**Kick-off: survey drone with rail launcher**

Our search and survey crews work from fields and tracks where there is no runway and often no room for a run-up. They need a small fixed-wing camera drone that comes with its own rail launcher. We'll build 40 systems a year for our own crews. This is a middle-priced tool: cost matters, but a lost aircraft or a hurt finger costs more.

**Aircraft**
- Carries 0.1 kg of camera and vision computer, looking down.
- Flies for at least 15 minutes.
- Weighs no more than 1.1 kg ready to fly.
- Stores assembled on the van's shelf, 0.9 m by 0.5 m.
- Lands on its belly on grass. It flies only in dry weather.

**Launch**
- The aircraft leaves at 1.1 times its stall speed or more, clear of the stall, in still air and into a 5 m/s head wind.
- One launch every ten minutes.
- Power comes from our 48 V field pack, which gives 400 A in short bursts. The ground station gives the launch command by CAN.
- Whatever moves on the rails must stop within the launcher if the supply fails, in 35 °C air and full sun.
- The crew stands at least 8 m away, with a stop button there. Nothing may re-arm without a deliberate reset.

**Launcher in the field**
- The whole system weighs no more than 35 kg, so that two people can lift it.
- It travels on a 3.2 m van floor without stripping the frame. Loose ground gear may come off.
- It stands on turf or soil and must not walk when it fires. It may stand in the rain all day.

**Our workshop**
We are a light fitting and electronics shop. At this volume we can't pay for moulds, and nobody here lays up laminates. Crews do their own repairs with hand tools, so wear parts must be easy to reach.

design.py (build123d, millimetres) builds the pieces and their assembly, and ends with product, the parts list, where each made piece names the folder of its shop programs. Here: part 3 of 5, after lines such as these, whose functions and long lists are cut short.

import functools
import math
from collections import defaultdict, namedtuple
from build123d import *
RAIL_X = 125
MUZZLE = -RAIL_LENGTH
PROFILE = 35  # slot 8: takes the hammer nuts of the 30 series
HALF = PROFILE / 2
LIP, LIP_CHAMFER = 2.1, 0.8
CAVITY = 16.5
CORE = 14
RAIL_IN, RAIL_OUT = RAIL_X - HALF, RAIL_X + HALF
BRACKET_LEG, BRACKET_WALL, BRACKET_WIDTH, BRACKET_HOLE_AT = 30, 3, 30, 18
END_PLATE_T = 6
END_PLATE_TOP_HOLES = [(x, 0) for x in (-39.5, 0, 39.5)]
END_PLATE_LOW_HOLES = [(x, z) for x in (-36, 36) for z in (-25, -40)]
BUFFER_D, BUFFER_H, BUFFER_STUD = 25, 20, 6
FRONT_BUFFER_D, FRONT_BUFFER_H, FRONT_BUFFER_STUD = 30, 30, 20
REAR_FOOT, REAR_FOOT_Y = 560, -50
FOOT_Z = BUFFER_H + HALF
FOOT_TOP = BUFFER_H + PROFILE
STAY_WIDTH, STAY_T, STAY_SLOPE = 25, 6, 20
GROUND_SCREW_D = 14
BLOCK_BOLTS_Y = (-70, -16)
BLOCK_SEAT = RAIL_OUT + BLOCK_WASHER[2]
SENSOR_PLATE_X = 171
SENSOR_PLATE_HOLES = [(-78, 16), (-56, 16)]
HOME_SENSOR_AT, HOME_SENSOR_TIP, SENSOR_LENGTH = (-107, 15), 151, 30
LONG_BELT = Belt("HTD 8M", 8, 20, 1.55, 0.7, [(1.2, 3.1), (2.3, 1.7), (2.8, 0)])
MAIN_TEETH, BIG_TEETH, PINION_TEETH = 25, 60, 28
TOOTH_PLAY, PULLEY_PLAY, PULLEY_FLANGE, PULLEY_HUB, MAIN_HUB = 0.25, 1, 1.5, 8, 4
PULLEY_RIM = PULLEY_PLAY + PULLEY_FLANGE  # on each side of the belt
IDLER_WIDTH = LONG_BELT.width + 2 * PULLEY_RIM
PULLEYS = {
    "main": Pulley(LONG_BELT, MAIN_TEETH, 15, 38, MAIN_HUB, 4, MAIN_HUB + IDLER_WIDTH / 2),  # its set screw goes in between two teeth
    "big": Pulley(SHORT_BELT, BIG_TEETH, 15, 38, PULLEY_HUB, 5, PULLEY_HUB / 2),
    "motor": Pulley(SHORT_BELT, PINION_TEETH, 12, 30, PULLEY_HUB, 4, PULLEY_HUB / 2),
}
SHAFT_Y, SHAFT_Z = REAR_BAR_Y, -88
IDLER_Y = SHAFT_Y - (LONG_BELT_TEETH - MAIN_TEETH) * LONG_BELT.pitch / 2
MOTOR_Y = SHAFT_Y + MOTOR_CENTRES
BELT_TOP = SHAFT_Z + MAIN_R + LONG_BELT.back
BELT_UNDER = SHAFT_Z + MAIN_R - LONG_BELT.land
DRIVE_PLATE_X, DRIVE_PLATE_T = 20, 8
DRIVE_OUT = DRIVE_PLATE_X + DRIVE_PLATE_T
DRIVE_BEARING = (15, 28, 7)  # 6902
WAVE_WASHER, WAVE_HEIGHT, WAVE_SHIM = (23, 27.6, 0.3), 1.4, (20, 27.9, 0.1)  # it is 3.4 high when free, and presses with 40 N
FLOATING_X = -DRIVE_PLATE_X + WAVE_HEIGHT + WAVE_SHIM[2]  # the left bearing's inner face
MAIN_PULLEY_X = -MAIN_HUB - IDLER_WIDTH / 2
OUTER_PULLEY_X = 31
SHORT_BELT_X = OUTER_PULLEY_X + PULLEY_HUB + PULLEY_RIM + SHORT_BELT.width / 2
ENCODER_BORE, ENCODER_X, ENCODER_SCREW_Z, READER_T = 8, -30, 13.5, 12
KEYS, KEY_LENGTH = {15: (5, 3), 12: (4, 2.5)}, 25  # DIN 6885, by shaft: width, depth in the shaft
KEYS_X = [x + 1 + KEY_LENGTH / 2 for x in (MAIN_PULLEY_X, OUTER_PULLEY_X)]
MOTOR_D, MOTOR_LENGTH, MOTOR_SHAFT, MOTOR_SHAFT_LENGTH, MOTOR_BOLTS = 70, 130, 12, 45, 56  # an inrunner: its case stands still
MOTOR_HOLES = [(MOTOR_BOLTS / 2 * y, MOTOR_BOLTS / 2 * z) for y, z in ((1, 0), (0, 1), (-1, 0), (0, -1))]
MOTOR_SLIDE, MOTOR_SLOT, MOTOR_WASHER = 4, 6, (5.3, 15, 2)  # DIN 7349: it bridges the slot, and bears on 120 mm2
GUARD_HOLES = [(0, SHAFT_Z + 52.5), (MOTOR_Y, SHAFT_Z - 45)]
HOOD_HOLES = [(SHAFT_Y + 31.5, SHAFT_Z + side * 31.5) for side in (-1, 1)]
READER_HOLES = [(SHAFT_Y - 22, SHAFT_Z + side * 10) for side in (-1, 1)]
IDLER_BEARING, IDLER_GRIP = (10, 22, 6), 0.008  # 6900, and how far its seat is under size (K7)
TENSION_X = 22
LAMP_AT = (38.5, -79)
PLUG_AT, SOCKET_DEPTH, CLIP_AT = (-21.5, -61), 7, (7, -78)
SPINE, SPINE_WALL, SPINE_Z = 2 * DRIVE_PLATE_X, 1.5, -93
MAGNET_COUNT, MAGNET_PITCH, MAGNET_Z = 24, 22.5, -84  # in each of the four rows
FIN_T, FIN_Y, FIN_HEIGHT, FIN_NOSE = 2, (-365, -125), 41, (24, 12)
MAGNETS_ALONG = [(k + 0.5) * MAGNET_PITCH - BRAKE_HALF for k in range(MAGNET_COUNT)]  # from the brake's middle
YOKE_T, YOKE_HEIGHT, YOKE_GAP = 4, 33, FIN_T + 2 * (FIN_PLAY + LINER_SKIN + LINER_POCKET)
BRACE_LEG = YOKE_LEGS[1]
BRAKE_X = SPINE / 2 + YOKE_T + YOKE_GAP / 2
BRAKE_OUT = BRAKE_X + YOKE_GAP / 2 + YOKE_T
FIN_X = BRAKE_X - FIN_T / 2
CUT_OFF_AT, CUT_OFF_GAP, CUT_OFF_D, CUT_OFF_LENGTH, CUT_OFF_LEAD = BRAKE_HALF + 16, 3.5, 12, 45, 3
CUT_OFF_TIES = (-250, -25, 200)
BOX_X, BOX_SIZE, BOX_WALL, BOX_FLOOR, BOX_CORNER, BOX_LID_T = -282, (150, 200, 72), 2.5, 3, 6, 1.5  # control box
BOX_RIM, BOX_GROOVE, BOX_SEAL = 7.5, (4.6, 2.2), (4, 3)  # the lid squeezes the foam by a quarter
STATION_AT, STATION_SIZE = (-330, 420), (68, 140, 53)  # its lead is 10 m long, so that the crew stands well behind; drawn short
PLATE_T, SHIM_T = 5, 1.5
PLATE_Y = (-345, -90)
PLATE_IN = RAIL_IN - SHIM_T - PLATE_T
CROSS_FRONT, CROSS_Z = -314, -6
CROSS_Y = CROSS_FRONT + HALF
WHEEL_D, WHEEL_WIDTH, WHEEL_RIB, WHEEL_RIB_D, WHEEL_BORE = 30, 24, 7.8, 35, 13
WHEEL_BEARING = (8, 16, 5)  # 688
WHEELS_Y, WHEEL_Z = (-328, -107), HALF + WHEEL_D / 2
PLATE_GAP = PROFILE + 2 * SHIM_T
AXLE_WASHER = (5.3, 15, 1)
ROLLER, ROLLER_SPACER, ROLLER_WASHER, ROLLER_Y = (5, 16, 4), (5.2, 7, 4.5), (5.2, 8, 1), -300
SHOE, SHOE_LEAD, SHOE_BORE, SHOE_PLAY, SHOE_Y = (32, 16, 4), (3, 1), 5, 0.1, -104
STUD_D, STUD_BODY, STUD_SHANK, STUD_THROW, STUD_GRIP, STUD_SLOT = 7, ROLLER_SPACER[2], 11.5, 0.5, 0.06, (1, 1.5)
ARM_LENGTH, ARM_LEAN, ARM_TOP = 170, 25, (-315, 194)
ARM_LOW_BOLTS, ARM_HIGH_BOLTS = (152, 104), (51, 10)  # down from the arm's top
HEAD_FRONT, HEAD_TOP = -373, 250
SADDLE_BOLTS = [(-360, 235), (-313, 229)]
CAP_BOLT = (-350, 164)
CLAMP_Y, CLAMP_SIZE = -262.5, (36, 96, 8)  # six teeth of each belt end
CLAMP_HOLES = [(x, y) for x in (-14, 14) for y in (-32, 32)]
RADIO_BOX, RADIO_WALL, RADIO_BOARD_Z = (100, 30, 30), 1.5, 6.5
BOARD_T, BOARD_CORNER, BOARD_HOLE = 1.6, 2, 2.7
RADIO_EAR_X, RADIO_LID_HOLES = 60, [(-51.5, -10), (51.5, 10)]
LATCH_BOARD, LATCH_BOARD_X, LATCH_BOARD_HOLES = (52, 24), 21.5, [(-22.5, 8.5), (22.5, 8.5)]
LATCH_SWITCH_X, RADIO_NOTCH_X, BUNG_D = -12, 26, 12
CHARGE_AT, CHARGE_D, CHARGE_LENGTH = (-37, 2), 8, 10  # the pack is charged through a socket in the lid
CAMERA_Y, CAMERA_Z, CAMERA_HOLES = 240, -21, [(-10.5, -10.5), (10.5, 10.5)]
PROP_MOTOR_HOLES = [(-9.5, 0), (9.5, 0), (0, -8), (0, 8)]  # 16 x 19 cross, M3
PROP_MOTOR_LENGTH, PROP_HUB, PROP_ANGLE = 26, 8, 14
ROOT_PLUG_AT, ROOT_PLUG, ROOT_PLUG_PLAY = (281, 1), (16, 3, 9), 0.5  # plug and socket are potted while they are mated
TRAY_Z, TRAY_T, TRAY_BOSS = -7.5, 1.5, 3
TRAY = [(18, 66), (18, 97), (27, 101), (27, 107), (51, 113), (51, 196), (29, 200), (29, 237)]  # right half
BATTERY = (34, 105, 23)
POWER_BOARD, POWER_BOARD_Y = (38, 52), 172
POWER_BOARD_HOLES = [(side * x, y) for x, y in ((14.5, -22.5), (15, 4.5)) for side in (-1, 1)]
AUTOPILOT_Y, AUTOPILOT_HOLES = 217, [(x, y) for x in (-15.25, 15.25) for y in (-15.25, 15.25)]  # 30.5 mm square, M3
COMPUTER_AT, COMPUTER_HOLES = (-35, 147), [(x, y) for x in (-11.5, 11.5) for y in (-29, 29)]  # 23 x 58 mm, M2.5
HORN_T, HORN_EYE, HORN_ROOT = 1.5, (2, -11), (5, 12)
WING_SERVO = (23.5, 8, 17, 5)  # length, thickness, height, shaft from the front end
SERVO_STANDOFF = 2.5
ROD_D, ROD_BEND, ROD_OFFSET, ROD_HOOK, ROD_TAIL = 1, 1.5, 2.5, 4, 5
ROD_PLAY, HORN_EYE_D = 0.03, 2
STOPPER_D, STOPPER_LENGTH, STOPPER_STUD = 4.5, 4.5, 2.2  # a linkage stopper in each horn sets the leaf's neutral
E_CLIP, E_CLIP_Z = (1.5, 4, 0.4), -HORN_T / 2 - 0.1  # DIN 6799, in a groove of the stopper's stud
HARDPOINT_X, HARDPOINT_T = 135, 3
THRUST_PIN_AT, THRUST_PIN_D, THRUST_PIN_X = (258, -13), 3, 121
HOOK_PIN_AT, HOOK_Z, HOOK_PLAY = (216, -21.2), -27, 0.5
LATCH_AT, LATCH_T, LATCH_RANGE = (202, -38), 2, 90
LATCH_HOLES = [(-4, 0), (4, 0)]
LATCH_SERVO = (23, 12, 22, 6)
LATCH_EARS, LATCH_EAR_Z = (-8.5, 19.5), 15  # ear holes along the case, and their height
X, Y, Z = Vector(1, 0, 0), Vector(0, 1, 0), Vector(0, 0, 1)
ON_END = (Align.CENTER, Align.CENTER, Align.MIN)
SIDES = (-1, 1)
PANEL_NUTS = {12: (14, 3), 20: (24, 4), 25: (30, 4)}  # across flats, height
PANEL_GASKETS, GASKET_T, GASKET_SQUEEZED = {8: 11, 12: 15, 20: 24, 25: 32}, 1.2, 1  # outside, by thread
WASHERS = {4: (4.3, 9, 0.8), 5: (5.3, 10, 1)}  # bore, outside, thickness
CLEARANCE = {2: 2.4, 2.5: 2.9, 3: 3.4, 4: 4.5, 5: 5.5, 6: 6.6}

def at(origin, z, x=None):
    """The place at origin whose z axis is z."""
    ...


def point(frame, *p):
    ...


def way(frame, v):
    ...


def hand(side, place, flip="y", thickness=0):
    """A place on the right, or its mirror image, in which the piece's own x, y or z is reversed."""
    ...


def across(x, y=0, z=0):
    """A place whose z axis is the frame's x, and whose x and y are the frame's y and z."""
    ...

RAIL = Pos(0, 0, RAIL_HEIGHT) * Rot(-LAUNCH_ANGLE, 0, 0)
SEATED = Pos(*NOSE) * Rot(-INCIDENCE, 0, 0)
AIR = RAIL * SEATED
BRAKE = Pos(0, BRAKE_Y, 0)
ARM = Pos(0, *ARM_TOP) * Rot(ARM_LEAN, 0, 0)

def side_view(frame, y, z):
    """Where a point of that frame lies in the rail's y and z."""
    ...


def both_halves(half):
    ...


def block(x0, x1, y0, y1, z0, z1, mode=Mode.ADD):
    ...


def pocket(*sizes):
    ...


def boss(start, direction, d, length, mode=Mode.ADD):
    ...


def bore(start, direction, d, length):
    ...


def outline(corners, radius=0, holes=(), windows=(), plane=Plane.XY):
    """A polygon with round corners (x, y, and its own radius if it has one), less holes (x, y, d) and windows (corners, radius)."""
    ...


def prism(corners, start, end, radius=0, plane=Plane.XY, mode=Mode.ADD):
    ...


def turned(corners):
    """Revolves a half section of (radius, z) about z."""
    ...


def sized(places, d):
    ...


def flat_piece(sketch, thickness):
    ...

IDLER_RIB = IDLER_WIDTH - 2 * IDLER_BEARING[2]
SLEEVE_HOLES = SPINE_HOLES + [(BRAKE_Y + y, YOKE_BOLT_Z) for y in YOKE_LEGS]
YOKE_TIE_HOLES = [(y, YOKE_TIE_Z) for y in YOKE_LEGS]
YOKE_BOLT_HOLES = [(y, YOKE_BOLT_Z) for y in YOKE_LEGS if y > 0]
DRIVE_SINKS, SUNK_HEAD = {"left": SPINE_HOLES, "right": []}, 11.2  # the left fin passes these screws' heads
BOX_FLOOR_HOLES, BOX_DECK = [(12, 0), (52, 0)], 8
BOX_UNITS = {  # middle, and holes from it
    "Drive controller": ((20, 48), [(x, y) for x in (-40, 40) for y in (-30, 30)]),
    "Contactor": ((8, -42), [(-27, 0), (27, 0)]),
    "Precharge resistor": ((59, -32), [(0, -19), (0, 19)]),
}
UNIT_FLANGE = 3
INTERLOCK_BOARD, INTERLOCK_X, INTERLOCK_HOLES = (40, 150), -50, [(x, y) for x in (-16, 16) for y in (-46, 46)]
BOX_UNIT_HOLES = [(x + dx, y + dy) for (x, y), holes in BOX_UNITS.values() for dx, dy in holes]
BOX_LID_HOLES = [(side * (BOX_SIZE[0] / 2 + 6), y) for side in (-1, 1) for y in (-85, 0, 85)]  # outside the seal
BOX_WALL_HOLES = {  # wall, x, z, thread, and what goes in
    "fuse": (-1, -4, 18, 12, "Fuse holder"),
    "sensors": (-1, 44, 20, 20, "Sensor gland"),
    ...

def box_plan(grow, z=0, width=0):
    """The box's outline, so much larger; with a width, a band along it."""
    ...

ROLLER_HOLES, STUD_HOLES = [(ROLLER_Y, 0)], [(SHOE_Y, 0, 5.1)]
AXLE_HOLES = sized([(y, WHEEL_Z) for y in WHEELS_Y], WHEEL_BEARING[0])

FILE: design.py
def make_radio_lid():
    x, y = RADIO_LID_HOLES[1][0] + 4, RADIO_BOX[1] / 2
    return flat_piece(outline([(-x, -y), (x, -y), (x, y), (-x, y)], 3, [*sized(RADIO_LID_HOLES, 2.6), (*CHARGE_AT, CHARGE_D + 0.2)]), RADIO_WALL)


def circuit_board(size, holes):
    x, y = size[0] / 2, size[1] / 2
    return flat_piece(outline([(-x, -y), (x, -y), (x, y), (-x, y)], BOARD_CORNER, sized(holes, BOARD_HOLE)), BOARD_T)


def make_power_board():
    return circuit_board(POWER_BOARD, POWER_BOARD_HOLES)


def make_latch_board():
    return circuit_board(LATCH_BOARD, LATCH_BOARD_HOLES)


def make_interlock_board():
    return circuit_board(INTERLOCK_BOARD, INTERLOCK_HOLES)


# ---------------------------------------------------------------- bought: fasteners
HEXAGON_KEY = {2.5: 2, 3: 2.5, 4: 3, 5: 4, 6: 5}


def hexagon(across_flats, z0, z1, mode=Mode.ADD):
    r = across_flats / math.sqrt(3)
    prism([(r * math.cos(k * math.pi / 3), r * math.sin(k * math.pi / 3)) for k in range(6)], z0, z1, mode=mode)


def shank(d, length):
    return [(0, -length), (0.38 * d, -length), (d / 2, 0.12 * d - length), (d / 2, 0)]


def cap_screw(d, length):
    r = {2.5: 4.5, 3: 5.5, 4: 7, 5: 8.5, 6: 10}[d] / 2
    with BuildPart() as screw:
        turned([*shank(d, length), (r, 0), (r, 0.9 * d), (0.9 * r, d), (0, d)])
        hexagon(HEXAGON_KEY[d], 0.45 * d, d, Mode.SUBTRACT)
    return screw.part


def low_screw(d, length, head):
    r = {4: 7, 5: 8.5}[d] / 2
    with BuildPart() as screw:
        turned([*shank(d, length), (r, 0), (r, head - 0.3), (r - 0.3, head), (0, head)])
        hexagon(0.6 * d, head - 2.3, head, Mode.SUBTRACT)
    return screw.part


def sunk_screw(d, length):
    cone = (SUNK_HEAD - d) / 2
    with BuildPart() as screw:
        turned([*shank(d, length)[:-1], (d / 2, -cone), (SUNK_HEAD / 2, 0), (0, 0)])
        hexagon(0.6 * d, -1.9, 0, Mode.SUBTRACT)
    return screw.part


def make_ground_screw():
    """Its 300 mm of thread lie in the ground; it is drawn down to the surface only"""
    with BuildPart() as screw:
        turned([(0, -STAY_T), (GROUND_SCREW_D / 2, -STAY_T), (GROUND_SCREW_D / 2, 0), (12, 0), (12, 2), (0, 2)])
        hexagon(13, 2, 10)
    return screw.part


def button_screw(d, length):
    r, h = 0.95 * d, 0.55 * d
    with BuildPart() as screw:
        turned([*shank(d, length), (r, 0), (r, 0.15 * h), (0.68 * r, 0.8 * h, 0.5 * d), (0.4 * r, h), (0, h)])
        hexagon(0.6 * d, 0.4 * h, h, Mode.SUBTRACT)
    return screw.part


def pan_screw(d, length, pointed=False):
    r, h = (1.9 * d / 2, 0.83 * d) if pointed else (d, 0.8 * d)
    body = [(0, -length), (0.09 * d, -length), (d / 2, 0.8 * d - length), (d / 2, 0)] if pointed else shank(d, length)
    with BuildPart() as screw:
        turned([*body, (r, 0), (r, 0.55 * h), (0.63 * r, h), (0, h)])
        for a, b in ((0.5 * r, 0.1 * r), (0.1 * r, 0.5 * r)):
            pocket(-a, a, -b, b, 0.45 * h, h)
    return screw.part


def set_screw(d, length):
    with BuildPart() as screw:
        turned([*shank(d, length), (0, 0)])
        hexagon(d / 2, -0.39 * length, 0, Mode.SUBTRACT)
    return screw.part


def sleeve(inside, outside, z0, z1):
    with BuildPart() as part:
        turned([(inside / 2, z0), (outside / 2, z0), (outside / 2, z1), (inside / 2, z1)])
    return part.part


def washer(inside, outside, thickness):
    return sleeve(inside, outside, 0, thickness)


def make_wave_washer():
    """Three waves, at their working height."""
    inside, outside, thickness = WAVE_WASHER
    wave, turns = (WAVE_HEIGHT - thickness) / 2, [math.radians(10 * k) for k in range(36)]
    rims = [Edge.make_spline([(d / 2 * math.cos(a), d / 2 * math.sin(a), wave + wave * math.cos(3 * a)) for a in turns], periodic=True) for d in (inside, outside)]
    with BuildPart() as spring:
        extrude(Face.make_surface_from_curves(*rims), amount=thickness, dir=Z)
    return spring.part


def make_e_clip():
    """Its mouth opens toward +x."""
    groove, outside, thickness = E_CLIP
    with BuildPart() as clip:
        add(washer(*E_CLIP))
        pocket(0, outside, -0.42 * groove, 0.42 * groove, 0, thickness)
    return clip.part


def rod(d, length):
    with BuildPart() as part:
        Cylinder(d / 2, length, align=ON_END)
    return part.part


def heat_set_insert(d, length):
    return sleeve(d, d + 1, -length, 0)


def nut(d, across_flats, height, collar=0):
    with BuildPart() as part:
        hexagon(across_flats, 0, height)
        if collar:
            boss((0, 0, height), Z, 0.9 * across_flats, collar)
        bore((0, 0, 0), Z, d, height + collar)
    return part.part


def dowel(d, length):
    with BuildPart() as pin:
        turned([(0, 0), (0.4 * d, 0), (d / 2, 0.1 * d), (d / 2, length - 0.1 * d), (0.4 * d, length), (0, length)])
    return pin.part


def hammer_nut(d):
    """Turned and tight: the groove runs along x, and the shoulders bear at z = 0."""
    with BuildPart() as part:
        prism([(-8, 0), (-8, -2.4), (-6.2, -4.2), (6.2, -4.2), (8, -2.4), (8, 0)], -3.9, 3.9, plane=Plane.YZ)
        prism([(3.9, 8, 3.5), (-3.9, 8), (-3.9, -8, 3.5), (3.9, -8)], -4.2, 0, mode=Mode.INTERSECT)
        prism([(3.9, 3.9, 3.5), (-3.9, 3.9), (-3.9, -3.9, 3.5), (3.9, -3.9)], 0, 1.6)
        bore((0, 0, -5), Z, d, 8)
    return part.part


def bearing_ring(size, outer):
    d, outside, width = size
    split = d + 0.32 * (outside - d)
    return sleeve(split + 0.5, outside, 0, width) if outer else sleeve(d, split, 0, width)


def parallel_key(width):
    with BuildPart() as key:
        with BuildSketch():
            SlotOverall(KEY_LENGTH, width)
        extrude(amount=width)
    return key.part


def rubber_buffer(d, height, size, stud):
    with BuildPart() as buffer:
        turned([*shank(size, stud), (d / 2, 0), (d / 2, height, 2), (0, height)])
    return buffer.part


def make_rubber_buffer():
    return rubber_buffer(BUFFER_D, BUFFER_H, 6, BUFFER_STUD)


def make_front_buffer():
    return rubber_buffer(FRONT_BUFFER_D, FRONT_BUFFER_H, 8, FRONT_BUFFER_STUD)


# ---------------------------------------------------------------- bought: drive
def pitch_radius(belt, teeth):
    return teeth * belt.pitch / (2 * math.pi)


def tooth_gap(belt):
    """The room of one tooth: along the belt, and up from its land."""
    half = [(u + TOOTH_PLAY, -depth - TOOTH_PLAY) for u, depth in belt.tooth]
    return both_halves([*half, (half[-1][0], 1)])


def toothed_rim(belt, teeth, z):
    """The flanged rim, from z upward, with a groove on +x."""
    r, face = pitch_radius(belt, teeth) - belt.land, belt.width + 2 * PULLEY_PLAY
    groove = outline([(up, -u) for u, up in tooth_gap(belt)])
    with BuildSketch(Plane.XY.offset(z + PULLEY_FLANGE)) as rim:
        Circle(r)
        with PolarLocations(r, teeth):
            add(groove, mode=Mode.SUBTRACT)
    extrude(rim.sketch, amount=face)
    for low in (z, z + PULLEY_FLANGE + face):
        boss((0, 0, low), Z, round(2 * r + 7), PULLEY_FLANGE)


def pulley(belt, teeth, d, hub, hub_length, screw, screw_at):
    length, r = hub_length + belt.width + 2 * PULLEY_RIM, pitch_radius(belt, teeth)
    with BuildPart() as part:
        boss((0, 0, 0), Z, hub, hub_length)
        toothed_rim(belt, teeth, hub_length)
        if r > hub:  # the large one has a web
            revolve(outline([(d - 1, hub_length + 6), (r - 6, hub_length + 6), (r - 6, length), (d - 1, length)], plane=Plane.XZ), Axis.Z, mode=Mode.SUBTRACT)
        bore((0, 0, 0), Z, d, length)
        width, depth = KEYS[d]
        pocket(0, d / 2 - depth + width + 0.3, -width / 2, width / 2, 0, length)
        bore((0, 0, screw_at), X, screw, r)
    return part.part


def make_idler():
    with BuildPart() as idler:
        toothed_rim(LONG_BELT, MAIN_TEETH, -IDLER_WIDTH / 2)
        bore((0, 0, -IDLER_WIDTH), Z, 18, 2 * IDLER_WIDTH)
        for side in SIDES:
            bore((0, 0, side * IDLER_RIB / 2), Z * side, IDLER_BEARING[1] - IDLER_GRIP, IDLER_WIDTH)
    return idler.part


def timing_belt(belt, count, first, second, centres):
    """Round a pulley at the origin and one on +x; its width is centred on z = 0."""
    r1, r2 = pitch_radius(belt, first), pitch_radius(belt, second)
    lean = math.asin((r1 - r2) / centres)
    wrap, run, length = r1 * (math.pi / 2 + lean), centres * math.cos(lean), count * belt.pitch

    def along(s, h):
        side, s = (1, s % length) if s % length <= length / 2 else (-1, -s % length)
        if s <= wrap:
            return -(r1 + h) * math.cos(s / r1), side * (r1 + h) * math.sin(s / r1)
        if s <= wrap + run:
            return (r1 + h) * math.sin(lean) + (s - wrap) * math.cos(lean), side * ((r1 + h) * math.cos(lean) - (s - wrap) * math.sin(lean))
        turn = (length / 2 - s) / r2
        return centres + (r2 + h) * math.cos(turn), side * (r2 + h) * math.sin(turn)

    tooth = [(-u, depth) for u, depth in belt.tooth[::-1]] + belt.tooth
    teeth = [along(k * belt.pitch + u, -belt.land - depth + 0.02) for k in range(count) for u, depth in tooth]
    back = [along(s, belt.back) for s in (wrap, wrap + run, length / 2, -wrap - run, -wrap, 0)]
    with BuildPart() as part:
        with BuildLine() as loop:
            Line(back[0], back[1])
            ThreePointArc(*back[1:4])
            Line(back[3], back[4])
            ThreePointArc(back[4], back[5], back[0])
        extrude(Pos(0, 0, -belt.width / 2) * Face(loop.wire(), [Wire.make_polygon(teeth)]), amount=belt.width, dir=Z, clean=False)
    return part.part


def make_belt_clamp():
    """The toothed face lies on z = 0. Its shoulders guide the belt, and seat on the belt block so that the screws come tight."""
    (width, length, thick), half, shoulder = CLAMP_SIZE, LONG_BELT.width / 2 + 0.5, BELT_TOP - BELT_UNDER
    with BuildPart() as clamp:
        block(-width / 2, width / 2, -length / 2, length / 2, -thick, shoulder)
        pocket(-half, half, -length / 2, length / 2, 0, shoulder)
        for k in range(length // LONG_BELT.pitch):
            y = (k + 0.5) * LONG_BELT.pitch - length / 2
            prism([(y + u, up) for u, up in tooth_gap(LONG_BELT)], -half, half, plane=Plane.YZ, mode=Mode.SUBTRACT)
        for x, y in CLAMP_HOLES:
            bore((x, y, shoulder), -Z, CLEARANCE[4], thick + shoulder)
    return clamp.part


def make_drive_stator():
    """The closed case. Its mounting face lies on z = 0; the shaft leaves toward +z."""
    r, inside, back = MOTOR_D / 2, MOTOR_SHAFT / 2 + 0.1, -MOTOR_LENGTH
    with BuildPart() as stator:
        turned([(inside, 0), (r, 0), (r, back + 3), (r - 3, back), (0, back), (0, back + 8), (19.5, back + 8), (19.5, -12), (inside, -12)])
        for x, y in MOTOR_HOLES:
            bore((x, y, 0), -Z, 5, 10)
    return stator.part


def make_drive_rotor():
    shaft, end, (width, depth) = MOTOR_SHAFT / 2, MOTOR_SHAFT_LENGTH, KEYS[MOTOR_SHAFT]
    with BuildPart() as rotor:
        turned([(0, end), (shaft - 0.5, end), (shaft, end - 0.5), (shaft, -14), (19, -14), (19, 10 - MOTOR_LENGTH), (0, 10 - MOTOR_LENGTH)])
        with BuildSketch(Plane.YZ.offset(shaft - depth)):
            with Locations((0, KEYS_X[1] - DRIVE_PLATE_X)):
                SlotOverall(KEY_LENGTH, width, rotation=90)
        extrude(amount=width, mode=Mode.SUBTRACT)
    return rotor.part


def make_encoder_ring():
    with BuildPart() as ring:
        turned([(ENCODER_BORE / 2, 0), (10, 0), (10, 10), (8, 10), (8, 17), (ENCODER_BORE / 2, 17)])
        bore((0, 0, ENCODER_SCREW_Z), X, 3, 10)
    return ring.part


def make_encoder_reader():
    """About the shaft's axis; its foot lies on z = 0."""
    with BuildPart() as reader:
        prism([(-10.5, -14), (-10.5, 14), (-29, 14), (-29, -14)], 0, READER_T, 2)
        for y, z in READER_HOLES:
            bore((y - SHAFT_Y, z - SHAFT_Z, 0), Z, CLEARANCE[3], READER_T)
    return reader.part


def slab(size, radius=0):
    """A plain unit that stands on z = 0."""
    with BuildPart() as part:
        Box(*size, align=ON_END)
        if radius:
            fillet(part.edges(), radius)
    return part.part


# ---------------------------------------------------------------- bought: launcher electrics
def inductive_switch(d, length):
    """Its sensing face lies on z = 0."""
    with BuildPart() as switch:
        turned([(0, 0), (d / 2 - 0.6, 0), (d / 2, 0.6), (d / 2, length - 0.3), (d / 2 - 0.3, length), (0, length)])
    return switch.part


def make_charge_socket():
    """With its sealing cap screwed on; its flange lies on z = 0."""
    with BuildPart() as socket:
        hexagon(11, 0, 3)
        turned([*shank(CHARGE_D, CHARGE_LENGTH), (CHARGE_D / 2, 3), (5, 3), (5, 11, 1), (0, 11)])
    return socket.part


def make_pilot_lamp():
    with BuildPart() as lamp:
        turned([(0, -24), (6, -24), (6, 0), (7, 0), (7, 1.5), (5.5, 2), (4, 3.5, 2), (0, 3.5)])
    return lamp.part


def keyed_shell(x, y, z0, z1, mode=Mode.ADD):
    prism([(-x, -y), (x, -y), (x, y - 1.5), (x - 1.5, y), (1.5 - x, y), (-x, y - 1.5)], z0, z1, 0.3, mode=mode)


def make_front_socket():
    with BuildPart() as socket:
        keyed_shell(2.6, 5.1, -SOCKET_DEPTH, 0)
        keyed_shell(1.9, 4.4, 0, 5)
    return socket.part


def make_front_plug():
    with BuildPart() as plug:
        keyed_shell(2.6, 5.1, 0, 9)
        keyed_shell(1.9, 4.4, 0, 5, Mode.SUBTRACT)
    return plug.part


def make_p_clip():
    """The screw lies on z; the cable runs along x."""
    with BuildPart() as clip:
        block(-5, 5, -5, 12, 0, 2)
        boss((-5, 12, 5.7), X, 11.4, 10)
        bore((-5, 12, 5.7), X, 9, 10)
        bore((0, 0, 0), Z, CLEARANCE[4], 2)
    return clip.part


ARM_CABLE_D, CROSS_CABLE_D, TIE_MOUNT_H = 5, 9, 4


def make_tie_mount():
    """The cable runs along y."""
    with BuildPart() as mount:
        prism([(-6.5, -6.5), (6.5, -6.5), (6.5, 6.5), (-6.5, 6.5)], 0, 1.5, 1)
        block(-1.5, 1.5, -4, 4, 1.5, TIE_MOUNT_H)
        pocket(-1.5, 1.5, -1.5, 1.5, 1.5, 2.7)
    return mount.part


def cable_tie(d):
    r, top = d / 2 + 0.1, TIE_MOUNT_H + d + 0.2
    with BuildPart() as tie:
        prism([(-r - 1, 1.7, 1.5), (r + 1, 1.7, 1.5), (r + 1, top + 1, r + 0.9), (-r - 1, top + 1, r + 0.9)], -1.25, 1.25, plane=Plane.XZ)
        block(-2.2, 2.2, -2.2, 2.2, top + 0.4, top + 4.2)
        block(-0.5, 0.5, -1.2, 1.2, top + 4.2, top + 6.8)
        prism([(-r, 2.7, 0.5), (r, 2.7, 0.5), (r, top, r - 0.1), (-r, top, r - 0.1)], -3, 3, plane=Plane.XZ, mode=Mode.SUBTRACT)
    return tie.part


def make_bung():
    with BuildPart() as bung:
        r = BUNG_D / 2 + 0.04
        turned([(0, -2), (r - 0.4, -2), (r, -RADIO_WALL), (r, 0), (r + 1.5, 0), (r + 1.5, 2, 1), (0, 2)])
    return bung.part


def make_grommet():
    """Drops into a notch of the radio box; the cable runs along z, and the wall lies from z = 0."""
    with BuildPart() as grommet:
        block(-4, 4, -3.5, 3.5, 0, RADIO_WALL)
        for z in (-1, RADIO_WALL):
            prism([(-5.5, -3.5), (5.5, -3.5), (5.5, 5, 2), (-5.5, 5, 2)], z, z + 1)
        bore((0, 0, -1), Z, 5, RADIO_WALL + 2)
    return grommet.part


def make_frame_tie():
    """Round a profile that lies along z; its head is at the rear."""
    with BuildPart() as tie:
        with BuildSketch(Plane.XY.offset(-2.4)):
            RectangleRounded(PROFILE + 2.4, PROFILE + 2.4, 2.7)
            with Locations((HALF + 3, 8)):
                Rectangle(5, 7)
            RectangleRounded(PROFILE, PROFILE, 1.5, mode=Mode.SUBTRACT)
        extrude(amount=4.8)
    return tie.part


def on_flange(kind, half_x, half_y):
    extrude(outline([(-half_x, -half_y), (half_x, -half_y), (half_x, half_y), (-half_x, half_y)], 3, sized(BOX_UNITS[kind][1], CLEARANCE[4])), amount=UNIT_FLANGE, dir=Z)


def make_drive_controller():
    with BuildPart() as unit:
        on_flange("Drive controller", 45, 40)
        block(-35, 35, -40, 40, UNIT_FLANGE, 24)
    return unit.part


def make_contactor():
    with BuildPart() as unit:
        on_flange("Contactor", 33, 10)
        boss((0, 0, 0), Z, 44, 42)
        for side in SIDES:
            boss((0, side * 10, 42), Z, 8, 10)
    return unit.part


def make_precharge_resistor():
    with BuildPart() as unit:
        on_flange("Precharge resistor", 8, 24)
        block(-7, 7, -14, 14, UNIT_FLANGE, 15)
    return unit.part


def make_box_seal():
    with BuildPart() as seal:
        extrude(box_plan(0, 0, BOX_SEAL[0]), amount=BOX_SEAL[1])
    return seal.part


STATION_CONTROLS = {"Stop button": 42, "Arming key": -4, "Reset button": -44}  # along the case


def make_control_station():
    """Lies on z = 0; its lead leaves toward -y."""
    with BuildPart() as case:
        add(slab(STATION_SIZE, 5))
        boss((0, -STATION_SIZE[1] / 2, 20), -Y, 20, 20)
    return case.part


def make_stop_button():
    with BuildPart() as button:
        turned([(0, 0), (14.7, 0), (14.7, 11), (9, 11), (9, 20), (20, 24), (20, 33), (12, 39, 8), (0, 39)])
    return button.part


def make_arming_key():
    with BuildPart() as key:
        turned([(0, 0), (14.7, 0), (14.7, 11), (9, 11), (9, 20), (0, 20)])
        prism([(-4, 20), (4, 20), (11, 28, 4), (11, 42, 6), (-11, 42, 6), (-11, 28, 4)], -1, 1, plane=Plane.XZ)
    return key.part


def make_reset_button():
    with BuildPart() as button:
        turned([(0, 0), (14.7, 0), (14.7, 11), (11.5, 11), (11.5, 9.5), (0, 9.5)])
    return button.part


MOTOR_CABLE_D, MOTOR_CORE_D, HALL_LEAD_D = 16, 6, 6.5
SENSOR_CORES = [(-3, 2), (3, 2), (0, -3)]


def cable_gland(size, cores):
    """cores: x, y and size of each way through its seal."""
    across_flats, height = PANEL_NUTS[size][0], size + 5
    with BuildPart() as gland:
        hexagon(across_flats, 0, 5)
        dome = across_flats / 2 - 0.5
        turned([(0, -9), (size / 2, -9), (size / 2, 5), (dome, 5), (dome, height - 5), (dome - 4.5, height, 3), (0, height)])
        for x, y, d in cores:
            bore((x, y, -9), Z, d, height + 9)
    return gland.part


def make_power_inlet():
    with BuildPart() as inlet:
        turned([(0, -16), (12.5, -16), (12.5, 0), (16, 0), (16, 3), (13.5, 3), (13.5, 16), (11.5, 16), (11.5, 3), (0, 3)])
        for side in SIDES:
            boss((side * 5.5, 0, 3), Z, 8, 12)
            boss((side * 1.5, -8, 3), Z, 1, 8)
        block(-1, 1, 9, 12, 3, 14)  # key
    return inlet.part


def make_fuse_holder():
    with BuildPart() as holder:
        turned([(0, -24), (4.5, -24), (4.5, -10), (6, -10), (6, 0), (7.5, 0), (7.5, 2.5), (6, 2.5), (6, 10, 1), (0, 10)])
    return holder.part


def make_latch_servo():
    length, thick, height, shaft = LATCH_SERVO
    with BuildPart() as case:
        prism([(-shaft, -thick / 2), (length - shaft, -thick / 2), (length - shaft, thick / 2), (-shaft, thick / 2)], 0, height, 0.8)
        block(LATCH_EARS[0] - 2.3, LATCH_EARS[1] + 2.3, -thick / 2, thick / 2, LATCH_EAR_Z, LATCH_EAR_Z + 2)
        boss((0, 0, height), Z, 10, 1.2)
        bore((0, 0, height - 4), Z, 5.1, 6)
        for x in LATCH_EARS:
            bore((x, 0, LATCH_EAR_Z), Z, 2.4, 2)
    return case.part


LATCH_HORN_FACE = HARDPOINT_X - LATCH_T / 2 - RAIL_IN


def make_latch_servo_horn():
    with BuildPart() as output:
        boss((0, 0, LATCH_SERVO[2] - 4), Z, 5, 6)
        boss((0, 0, LATCH_HORN_FACE), -Z, 11.6, 3)
        for x, y in LATCH_HOLES:
            bore((x, y, LATCH_HORN_FACE), -Z, 2, 3)
    return output.part


# ---------------------------------------------------------------- bought: aircraft
def make_wing_servo():
    """About its shaft; the arm's middle plane is z = 0."""
    length, thick, height, shaft = WING_SERVO
    with BuildPart() as case:
        prism([(-shaft, -thick / 2), (length - shaft, -thick / 2), (length - shaft, thick / 2), (-shaft, thick / 2)], -SERVO_STANDOFF - height, -SERVO_STANDOFF, 0.8)
        bore((0, 0, -SERVO_STANDOFF), -Z, 4, 4)
    return case.part


def make_servo_arm():
    reach = math.hypot(*HORN_EYE)
    with BuildPart() as arm:
        turned([(0, -SERVO_STANDOFF - 4), (1.95, -SERVO_STANDOFF - 4), (1.95, -2.2), (2.8, -2.2), (2.8, HORN_T / 2), (1.7, HORN_T / 2), (1.5, 1.7), (0, 1.7)])
        prism([(0, -2.4), (reach + 2, -1.7, 1.5), (reach + 2, 1.7, 1.5), (0, 2.4)], -HORN_T / 2, HORN_T / 2)
        for r in (reach, reach - 3):
            bore((r, 0, -1), Z, ROD_D + ROD_PLAY, 2)
    return arm.part


STOPPER_END = HORN_T / 2 + 0.05 + STOPPER_LENGTH


def make_linkage_stopper():
    """Its stud turns in the horn, whose middle plane is z = 0; the rod passes along x, under a set screw."""
    stud, face = (HORN_EYE_D - ROD_PLAY) / 2, STOPPER_END - STOPPER_LENGTH
    groove, low = E_CLIP[0] / 2, E_CLIP_Z - E_CLIP[2] - 0.05
    with BuildPart() as stopper:
        turned([(0, -STOPPER_STUD), (stud - 0.3, -STOPPER_STUD), (stud, 0.3 - STOPPER_STUD), (stud, low), (groove, low), (groove, E_CLIP_Z), (stud, E_CLIP_Z), (stud, face), (STOPPER_D / 2, face), (STOPPER_D / 2, STOPPER_END), (0, STOPPER_END)])
        bore((-STOPPER_D, 0, ROD_OFFSET), X, ROD_D + 0.05, 2 * STOPPER_D)
        bore((0, 0, ROD_OFFSET), Z, 2, STOPPER_LENGTH)
    return stopper.part


def make_prop_stator():
    with BuildPart() as stator:
        turned([(1.65, 0), (12.5, 0), (13.8, 2), (13.8, 5), (5, 5), (5, 7), (11, 7), (11, 20), (1.65, 20)])
        for x, y in PROP_MOTOR_HOLES:
            bore((x, y, 0), Z, 3, 5)
    return stator.part

def make_prop_rotor():
    top = PROP_MOTOR_LENGTH
    with BuildPart() as rotor:
        turned([(0, 0), (1.6, 0), (1.6, 21), (11.6, 21), (11.6, 5.6), (14, 5.6), (14, 21), (10, top - 2), (6.5, top - 2), (6.5, top), (2.5, top), (2.5, top + 15), (0, top + 15)])
        with PolarLocations(9, 5):
            bore((0, 0, 20), Z, 3.6, 6)
    return rotor.part


# radius, chord, shift of the chord's middle; the pitch is 4 inches
BLADE = [(5, 8, 0), (14, 10, 0), (24, 14, 0.5), (36, 18.5, 1.5), (50, 17.5, 1), (64, 14, 0.5), (78, 9.5, 0), (86, 6.5, 0), (89, 3, 0)]
PROP_PITCH = 101.6


def make_propeller():
    sections = []
    for r, chord, shift in BLADE:
        twist = min(math.degrees(math.atan(PROP_PITCH / (2 * math.pi * r))), 32)
        plane = Plane(origin=(r, shift, PROP_HUB / 2), x_dir=Y, z_dir=X).rotated((twist, 0, 0))
        sections.append(Wire([Edge.make_ellipse(chord / 2, max(2.4 - r / 28, 0.45), plane)]))
    blade = Solid.make_loft(sections)
    with BuildPart() as propeller:
        boss((0, 0, 0), Z, 14, PROP_HUB)
        with PolarLocations(0, 2):
            add(blade)
        bore((0, 0, 0), Z, 5.05, PROP_HUB)
    return propeller.part


def make_battery_strap():
    """Round the battery and the tray, whose underside lies on z = 0."""
    x, top = TRAY[0][0], TRAY_T + BATTERY[2]
    with BuildPart() as strap:
        prism([(-x - 1, -1, 1), (x + 1, -1, 1), (x + 1, top + 1, 3), (-x - 1, top + 1, 3)], -7, 7, plane=Plane.XZ)
        prism([(-x, 0), (x, 0), (x, top, 2), (-x, top, 2)], -7, 7, plane=Plane.XZ, mode=Mode.SUBTRACT)
    return strap.part


def module(size, holes, d, parts):
    """A bought circuit module: its board on z = 0, and its larger parts as (x, y, length, width, height)."""
    with BuildPart() as unit:
        x, y = size[0] / 2, size[1] / 2
        extrude(outline([(-x, -y), (x, -y), (x, y), (-x, y)], 2, sized(holes, d)), amount=1.6, dir=Z)
        for x, y, length, width, height in parts:
            with Locations((x, y, 1.6)):
                Box(length, width, height, align=ON_END)
    return unit.part


def make_autopilot():
    return module((36, 36), AUTOPILOT_HOLES, 3, [(0, 0, 14, 14, 1.5), (0, -15, 18, 5, 3.5), (0, 15, 9, 6, 3), (15, 0, 5, 18, 3.5), (-15, 0, 5, 18, 3.5)])


def make_vision_computer():
    return module((30, 65), COMPUTER_HOLES, 2.75, [(0, -4, 28, 40, 3), *((x, -4, 1.5, 40, 11) for x in range(-12, 13, 4)), (0, 29, 15, 5, 2.5)])


def make_satellite_receiver():
    return module((22, 22), [], 0, [(0, 0, 18, 18, 6)])


def make_telemetry_radio():
    return module((20, 30), [], 0, [(0, -3, 16, 18, 3), (0, 12, 11, 5, 4)])


def make_control_receiver():
    return module((20, 13), [], 0, [(-4, 0, 8, 9, 1.5), (6, 0, 4, 4, 5)])


def make_camera():
    """Its board lies on z = 0 and looks toward -z through an M12 x 0.5 lens."""
    with BuildPart() as camera:
        add(module((25, 25), CAMERA_HOLES, 2.4, [(0, 8, 13, 5, 2.5)]))
        block(-7, 7, -7, 7, -4, 0)
        turned([(0, -4), (6, -4), (6, -13), (6.7, -13), (6.7, -17), (4, -17), (0, -16)])
    return camera.part


def root_connector(plug):
    """Six poles; the mating face lies on z = 0."""
    with BuildPart() as part:
        Box(*ROOT_PLUG, align=(Align.CENTER, Align.CENTER, Align.MAX))
        for k in range(6):
            if plug:
                boss(((k - 2.5) * 2.54, 0, 0), Z, 0.8, 5)
            else:
                bore(((k - 2.5) * 2.54, 0, 0), -Z, 0.9, 6)
                with Locations(((k - 2.5) * 2.54, 0, 0)):
                    CounterSinkHole(0.45, 1, 1, 90)
    return part.part


# ---------------------------------------------------------------- putting it together
# Every screw in a metal thread goes in with medium threadlocker.
PLACES, BODIES, JOINS, JOINTS, STOPS, LOOPS, COUPLES, DRIVES = defaultdict(list), defaultdict(list), [], [], [], [], [], []
HAND = {-1: "left", 1: "right"}


def listed(v):
    return [round(c, 6) for c in v]


class Stage:
    """A sub-assembly: its copies are placed in one frame, in the order in which they go in."""

    def __init__(self, name, body, frame=RAIL):
        self.name, self.body, self.frame, self.steps = name, body, frame, []

    def place(self, kind, place, body=None):
        PLACES[kind].append(self.frame * place)
        BODIES[body or self.body].append(f"{kind}-{len(PLACES[kind])}")
        return BODIES[body or self.body][-1]

    def step(self, names, source=None, travel=40, **how):
        if source is not None and self.steps:
            how.update({"from": listed(way(self.frame, source)), "travel": travel})
        self.steps.append({"put": names, **how})

    def fit(self, kind, place, source=None, travel=40, body=None, join=(), **how):
        """One copy, which comes along its own z unless a source is given. join: (other copy, how)."""
        name = self.place(kind, place, body)
        self.step([name], None if "in_place" in how or "path" in how else source or way(place, Z), travel, **how)
        if join:
            JOINS.append([name, *join])
        return name

    def several(self, kind, seats, lift=0, travel=12, body=None, join=()):
        """Copies on seats, lifted along each seat's z; those that come from one side go in one step."""
        sides = defaultdict(list)
        for seat in seats:
            sides[tuple(listed(way(seat, Z)))].append(self.place(kind, seat * Pos(0, 0, lift), body))
        for source, names in sides.items():
            self.step(names, source, travel)
            JOINS.extend([name, *join] for name in names if join)
        return [name for names in sides.values() for name in names]

    def screws(self, kind, seats, grip=0, body=None):
        return self.several(kind, seats, grip, float(kind.split("x")[-1]) + 2, body)

    def inserts(self, size, seats, host):
        self.several(f"Insert {size}", seats, join=(host, "press"))
        return seats

    def slot_nuts(self, d, seats):
        """Each seat lies on a profile's face with its x along the groove."""
        for seat in seats:
            turn = {"at": listed(point(self.frame * seat, 0, 0, 0)), "axis": listed(way(self.frame * seat, Z)), "angle": 90}
            self.fit(f"Hammer nut M{d}", seat * Pos(0, 0, -LIP), travel=10, turn=turn)
        return seats

    def bracket(self, corner, first, second, tapped=0):
        """A corner bracket whose legs run along first and second; tapped: so many of them, the second first, lie on tapped plates."""
        seats = [at(Vector(corner) + a * BRACKET_HOLE_AT, b, a) for a, b in ((first, second), (second, first))]
        in_slots = self.slot_nuts(5, seats[:2 - tapped])
        self.fit("Corner bracket", at(corner, first.cross(second), first), first + second, 6)
        self.screws("Cap screw M5x10", in_slots, BRACKET_WALL)
        self.screws("Cap screw M5x8", seats[2 - tapped:], BRACKET_WALL)

    def pair(self, first, second, place, bodies, source=None, travel=40, turn=0):
        """The fixed and the moving part of a bought unit."""
        names = [self.place(first, place, bodies[0]), self.place(second, place * Rot(0, 0, turn), bodies[1])]
        self.step(names, source or way(place, Z), travel)
        return names

    def bearing(self, size, place, housing, shaft, source=None, travel=30):
        """housing and shaft: (body, the copy that its ring is pressed to). A ring without a copy slides in its seat."""
        rings = self.pair(f"Bearing {size} outer ring", f"Bearing {size} inner ring", place, (housing[0], shaft[0]), source, travel)
        JOINS.extend([ring, seat, "press"] for ring, (_, seat) in zip(rings, (housing, shaft)) if seat)

    def take(self, other, source=None, travel=60, **how):
        self.steps.append({"group": other.name, "steps": other.steps})
        self.step([f"@{other.name}"], source, travel, **how)


def copies(kind, shape):
    return [place * shape for place in PLACES[kind]]


def joint(name, kind, on, place, **more):
    """Moves the body of its own name about or along the z of place."""
    JOINTS.append({"name": name, "type": kind, "on": on, "moves": name, "at": listed(place.position), "axis": listed(way(place, Z)), **more})


def drive(name, by, rated, peak, speed):
    DRIVES.append({"joint": name, "by": by, "rated": rated, "peak": peak, "speed": speed})


def seats_across(x, holes, face=1):
    """Seats at places in y and z, on a face that looks along +x or -x."""
    return [at((x, y, z), X * face, Y) for y, z, *_ in holes]


def seats_up(z, holes, face=1, centre=(0, 0)):
    return [at((centre[0] + x, centre[1] + y, z), Z * face, X) for x, y in holes]


def crossbar(stage, y):
    """Screwed into its core through both rails, and bracketed behind."""
    stage.screws("Cap screw M6x40", [at((side * (RAIL_X + CORE / 2), y, 0), X * side) for side in SIDES])
    for side in SIDES:
        stage.bracket((side * RAIL_IN, y + HALF, 0), X * -side, Y)


def end_plate(stage, y, z, hanger, source):
    """Screwed to the front of a crossbar; it carries the hanger under that bar."""
    stage.take(hanger, source, 140)
    seats = stage.slot_nuts(6, [at((x, y, z), -Y, X) for x, _ in END_PLATE_TOP_HOLES])
    plate = stage.fit("End plate", at((0, y, z), -Y, X))
    stage.screws("Cap screw M6x12", seats, END_PLATE_T)
    stage.screws("Cap screw M6x16", hanger_seats(y, z), END_PLATE_T)
    return plate


def hanger_seats(y, z):
    return [at((x, y, z + down), -Y) for x, down in END_PLATE_LOW_HOLES]


def proximity_switch(stage, face, wall, thickness):
    """Looks along -z of face, and is held by a nut on each side of a wall that begins so far behind it."""
    stage.fit("Proximity switch", face)
    stage.fit("Thin nut M8x1", face * Pos(0, 0, wall + thickness), travel=15)
    stage.fit("Thin nut M8x1", face * at((0, 0, wall), -Z, X), travel=20)


def foot(name, kind, length, y):
    stage = Stage(name, "frame", Location())
    stage.fit(kind, at((-length / 2, y, FOOT_Z), X, -Z))
    stage.several("Rubber buffer", stage.slot_nuts(6, [at((side * (length / 2 - 20), y, BUFFER_H), -Z, X) for side in SIDES]))
    return stage


def side_block(side):
    stage = Stage(f"{HAND[side]} side block", "frame")
    part = stage.fit(f"Side block {HAND[side]}", Location())
    seats = stage.inserts("M5x7", seats_across(side * (SENSOR_PLATE_X + PLATE_T), SENSOR_PLATE_HOLES, -side), part)
    stage.several("Block sleeve", seats_across(side * BLOCK_SEAT, [(y, 0) for y in BLOCK_BOLTS_Y], side), travel=50)
    plate = Stage(f"{HAND[side]} home switch", "frame")
    plate.fit("Sensor plate", hand(side, across(SENSOR_PLATE_X), "z", PLATE_T))
    proximity_switch(plate, at((side * HOME_SENSOR_TIP, *HOME_SENSOR_AT), X * side, Y), SENSOR_PLATE_X - HOME_SENSOR_TIP, PLATE_T)
    stage.take(plate, Z)
    stage.screws("Button screw M5x12", seats, PLATE_T)
    return stage


BOX = Pos(BOX_X, REAR_FOOT_Y, FOOT_TOP)


def box_wall(which):
    wall, x, z, *_ = BOX_WALL_HOLES[which]
    return at((x, wall * BOX_SIZE[1] / 2, z), Y * wall, X)


def control_box(stand):
    stage, inside = Stage("control box", "frame", BOX), at((0, 0, -BOX_WALL), -Z, X)
    box = stage.fit("Control box", Location())
    lid_seats = stage.inserts("M3x4", seats_up(BOX_SIZE[2], BOX_LID_HOLES), box)
    stage.inserts("M4x6", seats_up(BOX_DECK, BOX_UNIT_HOLES), box)
    stage.fit("Interlock board", Pos(INTERLOCK_X, 0, BOX_DECK), travel=80)
    stage.screws("Tapping screw 2.2x6.5", seats_up(BOX_DECK, INTERLOCK_HOLES, 1, (INTERLOCK_X, 0)), BOARD_T)
    for kind, (centre, holes) in BOX_UNITS.items():
        stage.fit(kind, Pos(*centre, BOX_DECK), travel=80)
        stage.screws("Button screw M4x8", seats_up(BOX_DECK, holes, 1, centre), UNIT_FLANGE)
    for which, (*_, size, kind) in BOX_WALL_HOLES.items():
        stage.fit(f"Panel nut M{size}", box_wall(which) * inside, travel=8)
        stage.fit(f"Panel gasket M{size}", box_wall(which), travel=8)
        stage.fit(kind, box_wall(which) * Pos(0, 0, GASKET_SQUEEZED))
    seats = stand.slot_nuts(5, [BOX * seat for seat in seats_up(0, BOX_FLOOR_HOLES)])
    stand.take(stage, Z)
    stand.several("Sealing washer", seats, BOX_FLOOR)
    stand.screws("Cap screw M5x10", seats, BOX_FLOOR + WASHERS[5][2])
    stand.fit("Box seal", BOX * Pos(0, 0, BOX_SIZE[2] - BOX_GROOVE[1]))
    stand.fit("Box lid", BOX * Pos(0, 0, BOX_SIZE[2]))
    stand.screws("Cap screw M3x6", [BOX * seat for seat in lid_seats], BOX_LID_T)


def belt_drive():
    stage, axis = Stage("belt drive", "frame"), (SHAFT_Y, SHAFT_Z)

    def keyed(which, x, key_x, source, y=SHAFT_Y, body="main shaft", screw_length=6):
        _, _, d, _, _, screw, screw_at = PULLEYS[which]
        width, depth = KEYS[d]
        stage.fit(f"Parallel key {width}", at((key_x, y + d / 2 - depth, SHAFT_Z), Y, X), travel=10, body=body)
        name = stage.fit(f"{which.title()} pulley", across(x, y, SHAFT_Z), source, 60, body)
        stage.screws(f"Set screw M{screw}x{screw_length}", [at((x + screw_at, y + d / 2 - depth + width, SHAFT_Z), Y)], screw_length, body)
        return name

    shaft = ("main shaft", stage.fit("Drive shaft", across(0, *axis), body="main shaft"))
    main = keyed("main", MAIN_PULLEY_X, KEYS_X[0], -X)
    stage.fit("Spacer ring", across(FLOATING_X, *axis), -X, body="main shaft")
    for side, x in zip(SIDES, (FLOATING_X, DRIVE_PLATE_X)):
        stage.bearing(6902, at((x, *axis), X * side), ("frame", None), shaft, travel=45)
    sprung, shoulder = Stage("left drive plate with its spring", "frame"), across(-DRIVE_PLATE_X - DRIVE_BEARING[2], *axis)
    sprung.fit("Drive plate left", hand(-1, across(DRIVE_PLATE_X), "z", DRIVE_PLATE_T))
    sprung.fit("Bearing shim", shoulder, travel=12)
    sprung.fit("Wave washer", shoulder * Pos(0, 0, WAVE_SHIM[2]), travel=12)
    stage.take(sprung, -X, 45)
    stage.fit("Drive plate right", across(DRIVE_PLATE_X), X, 45)
    stage.fit("Pulley hood", across(-DRIVE_PLATE_X), Y, 120)
    stage.screws("Tapping screw 2.9x16", seats_across(-DRIVE_OUT, HOOD_HOLES, -1))
    big = keyed("big", OUTER_PULLEY_X, KEYS_X[1], X, screw_length=8)
    motor = stage.pair("Drive motor stator", "Drive motor rotor", across(DRIVE_PLATE_X, MOTOR_Y, SHAFT_Z), ("frame", "drive rotor"), -X)
    seats = seats_across(DRIVE_OUT, [(MOTOR_Y + y, SHAFT_Z + z) for y, z in MOTOR_HOLES])
    stage.several("Motor washer", seats)
    stage.screws("Cap screw M5x18", seats, MOTOR_WASHER[2])
    pinion = keyed("motor", OUTER_PULLEY_X, KEYS_X[1], X, MOTOR_Y, "drive rotor")
    belt = stage.fit("Short belt", across(SHORT_BELT_X, *axis), in_place="wound")
    stage.fit("Belt guard", across(DRIVE_OUT))
    stage.screws("Cap screw M4x10", seats_across(DRIVE_OUT, GUARD_HOLES), 4)
    ring = at((ENCODER_X, *axis), -X, Y)
    stage.fit("Encoder ring", ring, body="main shaft")
    stage.screws("Set screw M3x4", [ring * at((ENCODER_BORE / 2, 0, ENCODER_SCREW_Z), X)], 4, "main shaft")
    stage.fit("Encoder reader", at((-DRIVE_OUT, *axis), -X, Y))
    stage.screws("Cap screw M3x16", seats_across(-DRIVE_OUT, READER_HOLES, -1), READER_T)
    joint("main shaft", "hinge", "frame", RAIL * across(0, *axis))
    joint("drive rotor", "hinge", "frame", RAIL * across(0, MOTOR_Y, SHAFT_Z))
    COUPLES.append({"follows": "main shaft", "drive": "throw", "ratio": 360 / (MAIN_TEETH * LONG_BELT.pitch), "between": [main, "Belt clamp-1"], "belt": "Long belt-1"})
    COUPLES.append({"follows": "drive rotor", "drive": "main shaft", "between": [pinion, big], "belt": belt})
    drive("throw", motor, 170, 810, 18000)  # 0.0318 N m an ampere at 80 and 380 A, geared 60 to 28 onto a radius of 31.8
    return stage


def idler_fork():
    stage, wheel = Stage("idler fork", "frame"), Stage("idler on its axle", "frame")
    front, axis = MUZZLE, across(0, IDLER_Y, SHAFT_Z)
    fork = stage.fit("Idler fork", Location())
    stage.inserts("M6x10", hanger_seats(front, 0), fork)
    clip_seat = stage.inserts("M4x6", [at((CLIP_AT[0], front, CLIP_AT[1]), -Y, X)], fork)
    axle = wheel.fit("Idler axle", axis)
    idler = wheel.fit("Idler", axis * Rot(0, 0, 180), body="idler")
    for side in SIDES:
        wheel.bearing(6900, axis * at((0, 0, side * IDLER_RIB / 2), Z * side), ("idler", idler), ("frame", axle))
    stage.take(wheel, Y, 80)
    seats = [at((side * TENSION_X, front, SHAFT_Z), -Y) for side in SIDES]
    stage.several("Washer M4", seats)
    stage.screws("Cap screw M4x55", seats, WASHERS[4][2])
    stage.fit("Pilot lamp", at((LAMP_AT[0], front, LAMP_AT[1]), -Y))
    stage.fit("Panel nut M12", at((LAMP_AT[0], front + 4, LAMP_AT[1]), Y, Z), travel=22)
    socket, _ = stage.pair("Front socket", "Front plug", at((PLUG_AT[0], front, PLUG_AT[1]), -Y, X), ("frame", "frame"))
    JOINS.append([socket, fork, "glue"])
    stage.fit("Cable clip", clip_seat[0])
    stage.screws("Button screw M4x8", clip_seat, 2)
    joint("idler", "hinge", "frame", RAIL * axis)
    COUPLES.append({"follows": "idler", "drive": "main shaft", "between": [idler, "Main pulley-1"], "belt": "Long belt-1"})
    return stage


def tie(stage, seat, host, kind="Cable tie"):
    """A stuck-on mount with its cable tie; the cable runs along the seat's y."""
    mount = stage.fit("Tie mount", seat, travel=10, join=(host, "glue"))
    stage.fit(kind, seat, in_place="tied", join=(mount, "linked"))


CUT_OFF = BRAKE * at((-FIN_X - FIN_T - CUT_OFF_GAP, CUT_OFF_AT, MAGNET_Z), -X, Y)


def spine():
    stage, inside, yokes = Stage("spine", "frame"), SPINE / 2, {}
    halves = {1: BRAKE, -1: BRAKE * Rot(0, 0, 180)}
    stage.fit("Spine", Pos(0, 0, SPINE_Z))
    stage.several("Spine sleeve", seats_across(-inside, SLEEVE_HOLES), travel=SPINE + 5)
    for side, half in halves.items():
        yokes[side, -1] = stage.fit("Inner yoke", half * across(inside))
    stage.screws("Cap screw M5x50", [half * seat for half in halves.values() for seat in seats_across(inside + YOKE_T, YOKE_BOLT_HOLES)])
    for side in SIDES:
        for turn in (0, 180):
            stage.fit("Magnet liner", BRAKE * Pos(side * BRAKE_X, 0, 0) * Rot(0, 0, turn), X * side)
        stage.several("Yoke spacer", [BRAKE * seat for seat in seats_across(side * (inside + YOKE_T), YOKE_TIE_HOLES, side)], travel=YOKE_GAP + 5)
        yokes[side, 1] = stage.fit("Outer yoke", BRAKE * hand(side, across(BRAKE_OUT - YOKE_T), "z", YOKE_T), X * side)
        ties = [hole for hole in YOKE_TIE_HOLES if (side, hole[0]) != (-1, BRACE_LEG)]
        stage.screws("Cap screw M5x30", [BRAKE * seat for seat in seats_across(side * BRAKE_OUT, ties, side)])
    for (side, face), plate in yokes.items():
        magnets = [stage.place("Brake magnet", BRAKE * at((side * (BRAKE_X + face * YOKE_GAP / 2), y, MAGNET_Z), X * -side * face, Y)) for y in MAGNETS_ALONG]
        stage.step(magnets, Z, YOKE_HEIGHT + 5)
        JOINS.extend([magnet, plate, "glue"] for magnet in magnets)
    stage.fit("Cut-off switch", CUT_OFF, travel=15)
    stage.fit("Thin nut M12x1", BRAKE * at((-BRAKE_OUT, CUT_OFF_AT, MAGNET_Z), -X, Y))
    for y in CUT_OFF_TIES:
        tie(stage, BRAKE * at((-BRAKE_OUT, y, MAGNET_Z), -X, Z), yokes[-1, 1], "Lead tie")
    return stage


def saddle(side):
    stage, name = Stage(f"{HAND[side]} saddle", "throw", RAIL * SEATED), f"{HAND[side]} latch"
    part = stage.fit(f"Saddle {HAND[side]}", Location())
    bolts = [side_view(SEATED.inverse(), *bolt) for bolt in SADDLE_BOLTS]
    stage.inserts("M5x7", [seat for face in SIDES for seat in seats_across(side * RAIL_X + face * HALF, bolts, face)], part)
    pin, _ = (stage.fit("Dowel pin 3x24", hand(side, across(THRUST_PIN_X, *place)), X * -side, join=(part, "glue")) for place in (THRUST_PIN_AT, HOOK_PIN_AT))
    pivot = across(HARDPOINT_X - LATCH_T / 2, *LATCH_AT) * Rot(0, 0, LATCH_RANGE)  # open, as for loading
    stage.fit("Latch", hand(side, pivot, "z", LATCH_T), Z, body=name)
    case = hand(side, across(RAIL_IN, *LATCH_AT))
    servo = stage.pair("Latch servo case", "Latch servo horn", case, ("throw", name), X * -side, turn=side * LATCH_RANGE)
    stage.screws("Tapping screw 2.2x6.5", [case * at((x, 0, LATCH_EAR_Z), -Z) for x in LATCH_EARS])
    stage.screws("Pan screw M2x4", [hand(side, pivot * Pos(x, y, LATCH_T)) for x, y in LATCH_HOLES], body=name)
    joint(name, "hinge", "throw", AIR * at((side * HARDPOINT_X, *LATCH_AT), -X), range=[0, LATCH_RANGE])
    drive(name, servo, 0.25, 0.5, 600)
    return stage, pin


ARM_TIES = [(HEAD_FRONT + 18, 196), (PLATE_Y[0] + 13, 17)]


def carriage_side(side):
    """One rail's trolley, with its arm and saddle."""
    stage, centre = Stage(f"{HAND[side]} trolley", "throw"), side * RAIL_X
    arm = stage.fit("Arm", ARM * Pos(centre, 0, -ARM_LENGTH))

    def arm_seats(face, downs):
        return stage.slot_nuts(5, [ARM * at((centre + face * HALF, 0, -down), X * face, Z) for down in downs])

    def lying_on(face, x, thickness):
        return across(x - thickness * (face < 0))

    def cheek(face):
        x, which = centre + face * (HALF + SHIM_T), "Outer" if face == side else "Inner"
        plate = Stage(f"{HAND[side]} {which.lower()} cheek", "throw")
        name = plate.fit(f"{which} carriage plate", lying_on(face, x, PLATE_T))
        (seat, eye), roller = seats_across(x, ROLLER_HOLES + STUD_HOLES, -face), f"{HAND[side]} {which.lower()} roller"
        plate.fit("Roller spacer", seat, travel=10)
        plate.pair("Roller inner ring", "Roller tyre", seat * Pos(0, 0, ROLLER_SPACER[2]), ("throw", roller), travel=10)
        plate.several("Roller washer", [seat], ROLLER_SPACER[2] + ROLLER[2])
        plate.screws("Flat screw M5x14", [seat], ROLLER_SPACER[2] + ROLLER[2] + ROLLER_WASHER[2])
        joint(roller, "hinge", "throw", RAIL * seat * Pos(0, 0, ROLLER_SPACER[2] + ROLLER[2] / 2))
        turn = -face * math.degrees(math.asin((CAVITY / 2 - SHOE[1] / 2 - SHOE_PLAY) / STUD_THROW))
        shod = Stage(f"{HAND[side]} {which.lower()} shoe on its stud", "throw")
        stud = shod.fit("Eccentric stud", eye * Rot(0, 0, turn))
        shod.fit("Shoe", eye * Rot(0, 0, turn) * Pos(STUD_THROW, 0, STUD_BODY) * Rot(0, 0, -turn), travel=10, join=(stud, "press"))
        plate.take(shod, X * -face, STUD_SHANK + 5)
        outside = seats_across(x + face * PLATE_T, STUD_HOLES, face)
        plate.several("Washer M5", outside)
        plate.several("Nut M5", outside, WASHERS[5][2])
        seats = arm_seats(face, ARM_LOW_BOLTS)
        stage.fit("Arm shim", lying_on(face, centre + face * HALF, SHIM_T), X * face)
        stage.take(plate, X * face)
        stage.screws("Button screw M5x12", seats, SHIM_T + PLATE_T)
        return name

    inner = cheek(-side)
    for y, end in zip(WHEELS_Y, ("front", "rear")):
        name, axis = f"{HAND[side]} {end} wheel", across(centre, y, WHEEL_Z)
        wheel = Stage(name + " on its axle", "throw")
        axle, tyre = wheel.fit("Wheel axle", axis), wheel.fit("Wheel", axis, body=name)
        for face in SIDES:
            wheel.bearing(688, axis * at((0, 0, face * (WHEEL_WIDTH / 2 - WHEEL_BEARING[2])), Z * face), (name, tyre), ("throw", axle))
            wheel.fit("Wheel spacer", axis * at((0, 0, face * WHEEL_WIDTH / 2), Z * face), travel=10)
        stage.take(wheel, X * side)
        joint(name, "hinge", "throw", RAIL * axis)
        COUPLES.append({"follows": name, "drive": "throw", "between": [tyre, f"Rail-{1 + (side > 0)}"], "friction": True})
    cheek(side)
    for face in SIDES:
        seats = seats_across(centre + face * (PLATE_GAP / 2 + PLATE_T), AXLE_HOLES, face)
        stage.several("Axle washer", seats)
        stage.screws("Button screw M5x8", seats, AXLE_WASHER[2])
    cap = stage.fit("Arm cap", Pos(centre, 0, 0), way(ARM, Z), 60)
    cap_seat = stage.inserts("M5x7", seats_across(centre + HALF, [CAP_BOLT]), cap)
    block_stage, pin = saddle(side)
    stage.take(block_stage, Z)
    heads = {}
    for face in SIDES:
        seats = arm_seats(face, ARM_HIGH_BOLTS) + seats_across(centre + face * HALF, SADDLE_BOLTS, face)
        heads[face] = stage.fit("Cap side plate" if face > 0 else "Head plate", lying_on(face, centre + face * HALF, PLATE_T), X * face)
        stage.screws("Low screw M5x12", seats, PLATE_T)
    stage.screws("Cap screw M5x12" if side > 0 else "Low screw M5x12", cap_seat, PLATE_T)
    for (y, z), x, host in zip(ARM_TIES, (RAIL_IN - PLATE_T, PLATE_IN), (heads[-side], inner)):
        tie(stage, at((side * x, y, z), X * -side, Y), host)
    return stage, pin


RADIO = at((0, CROSS_Y + HALF, CROSS_Z), Y, X)
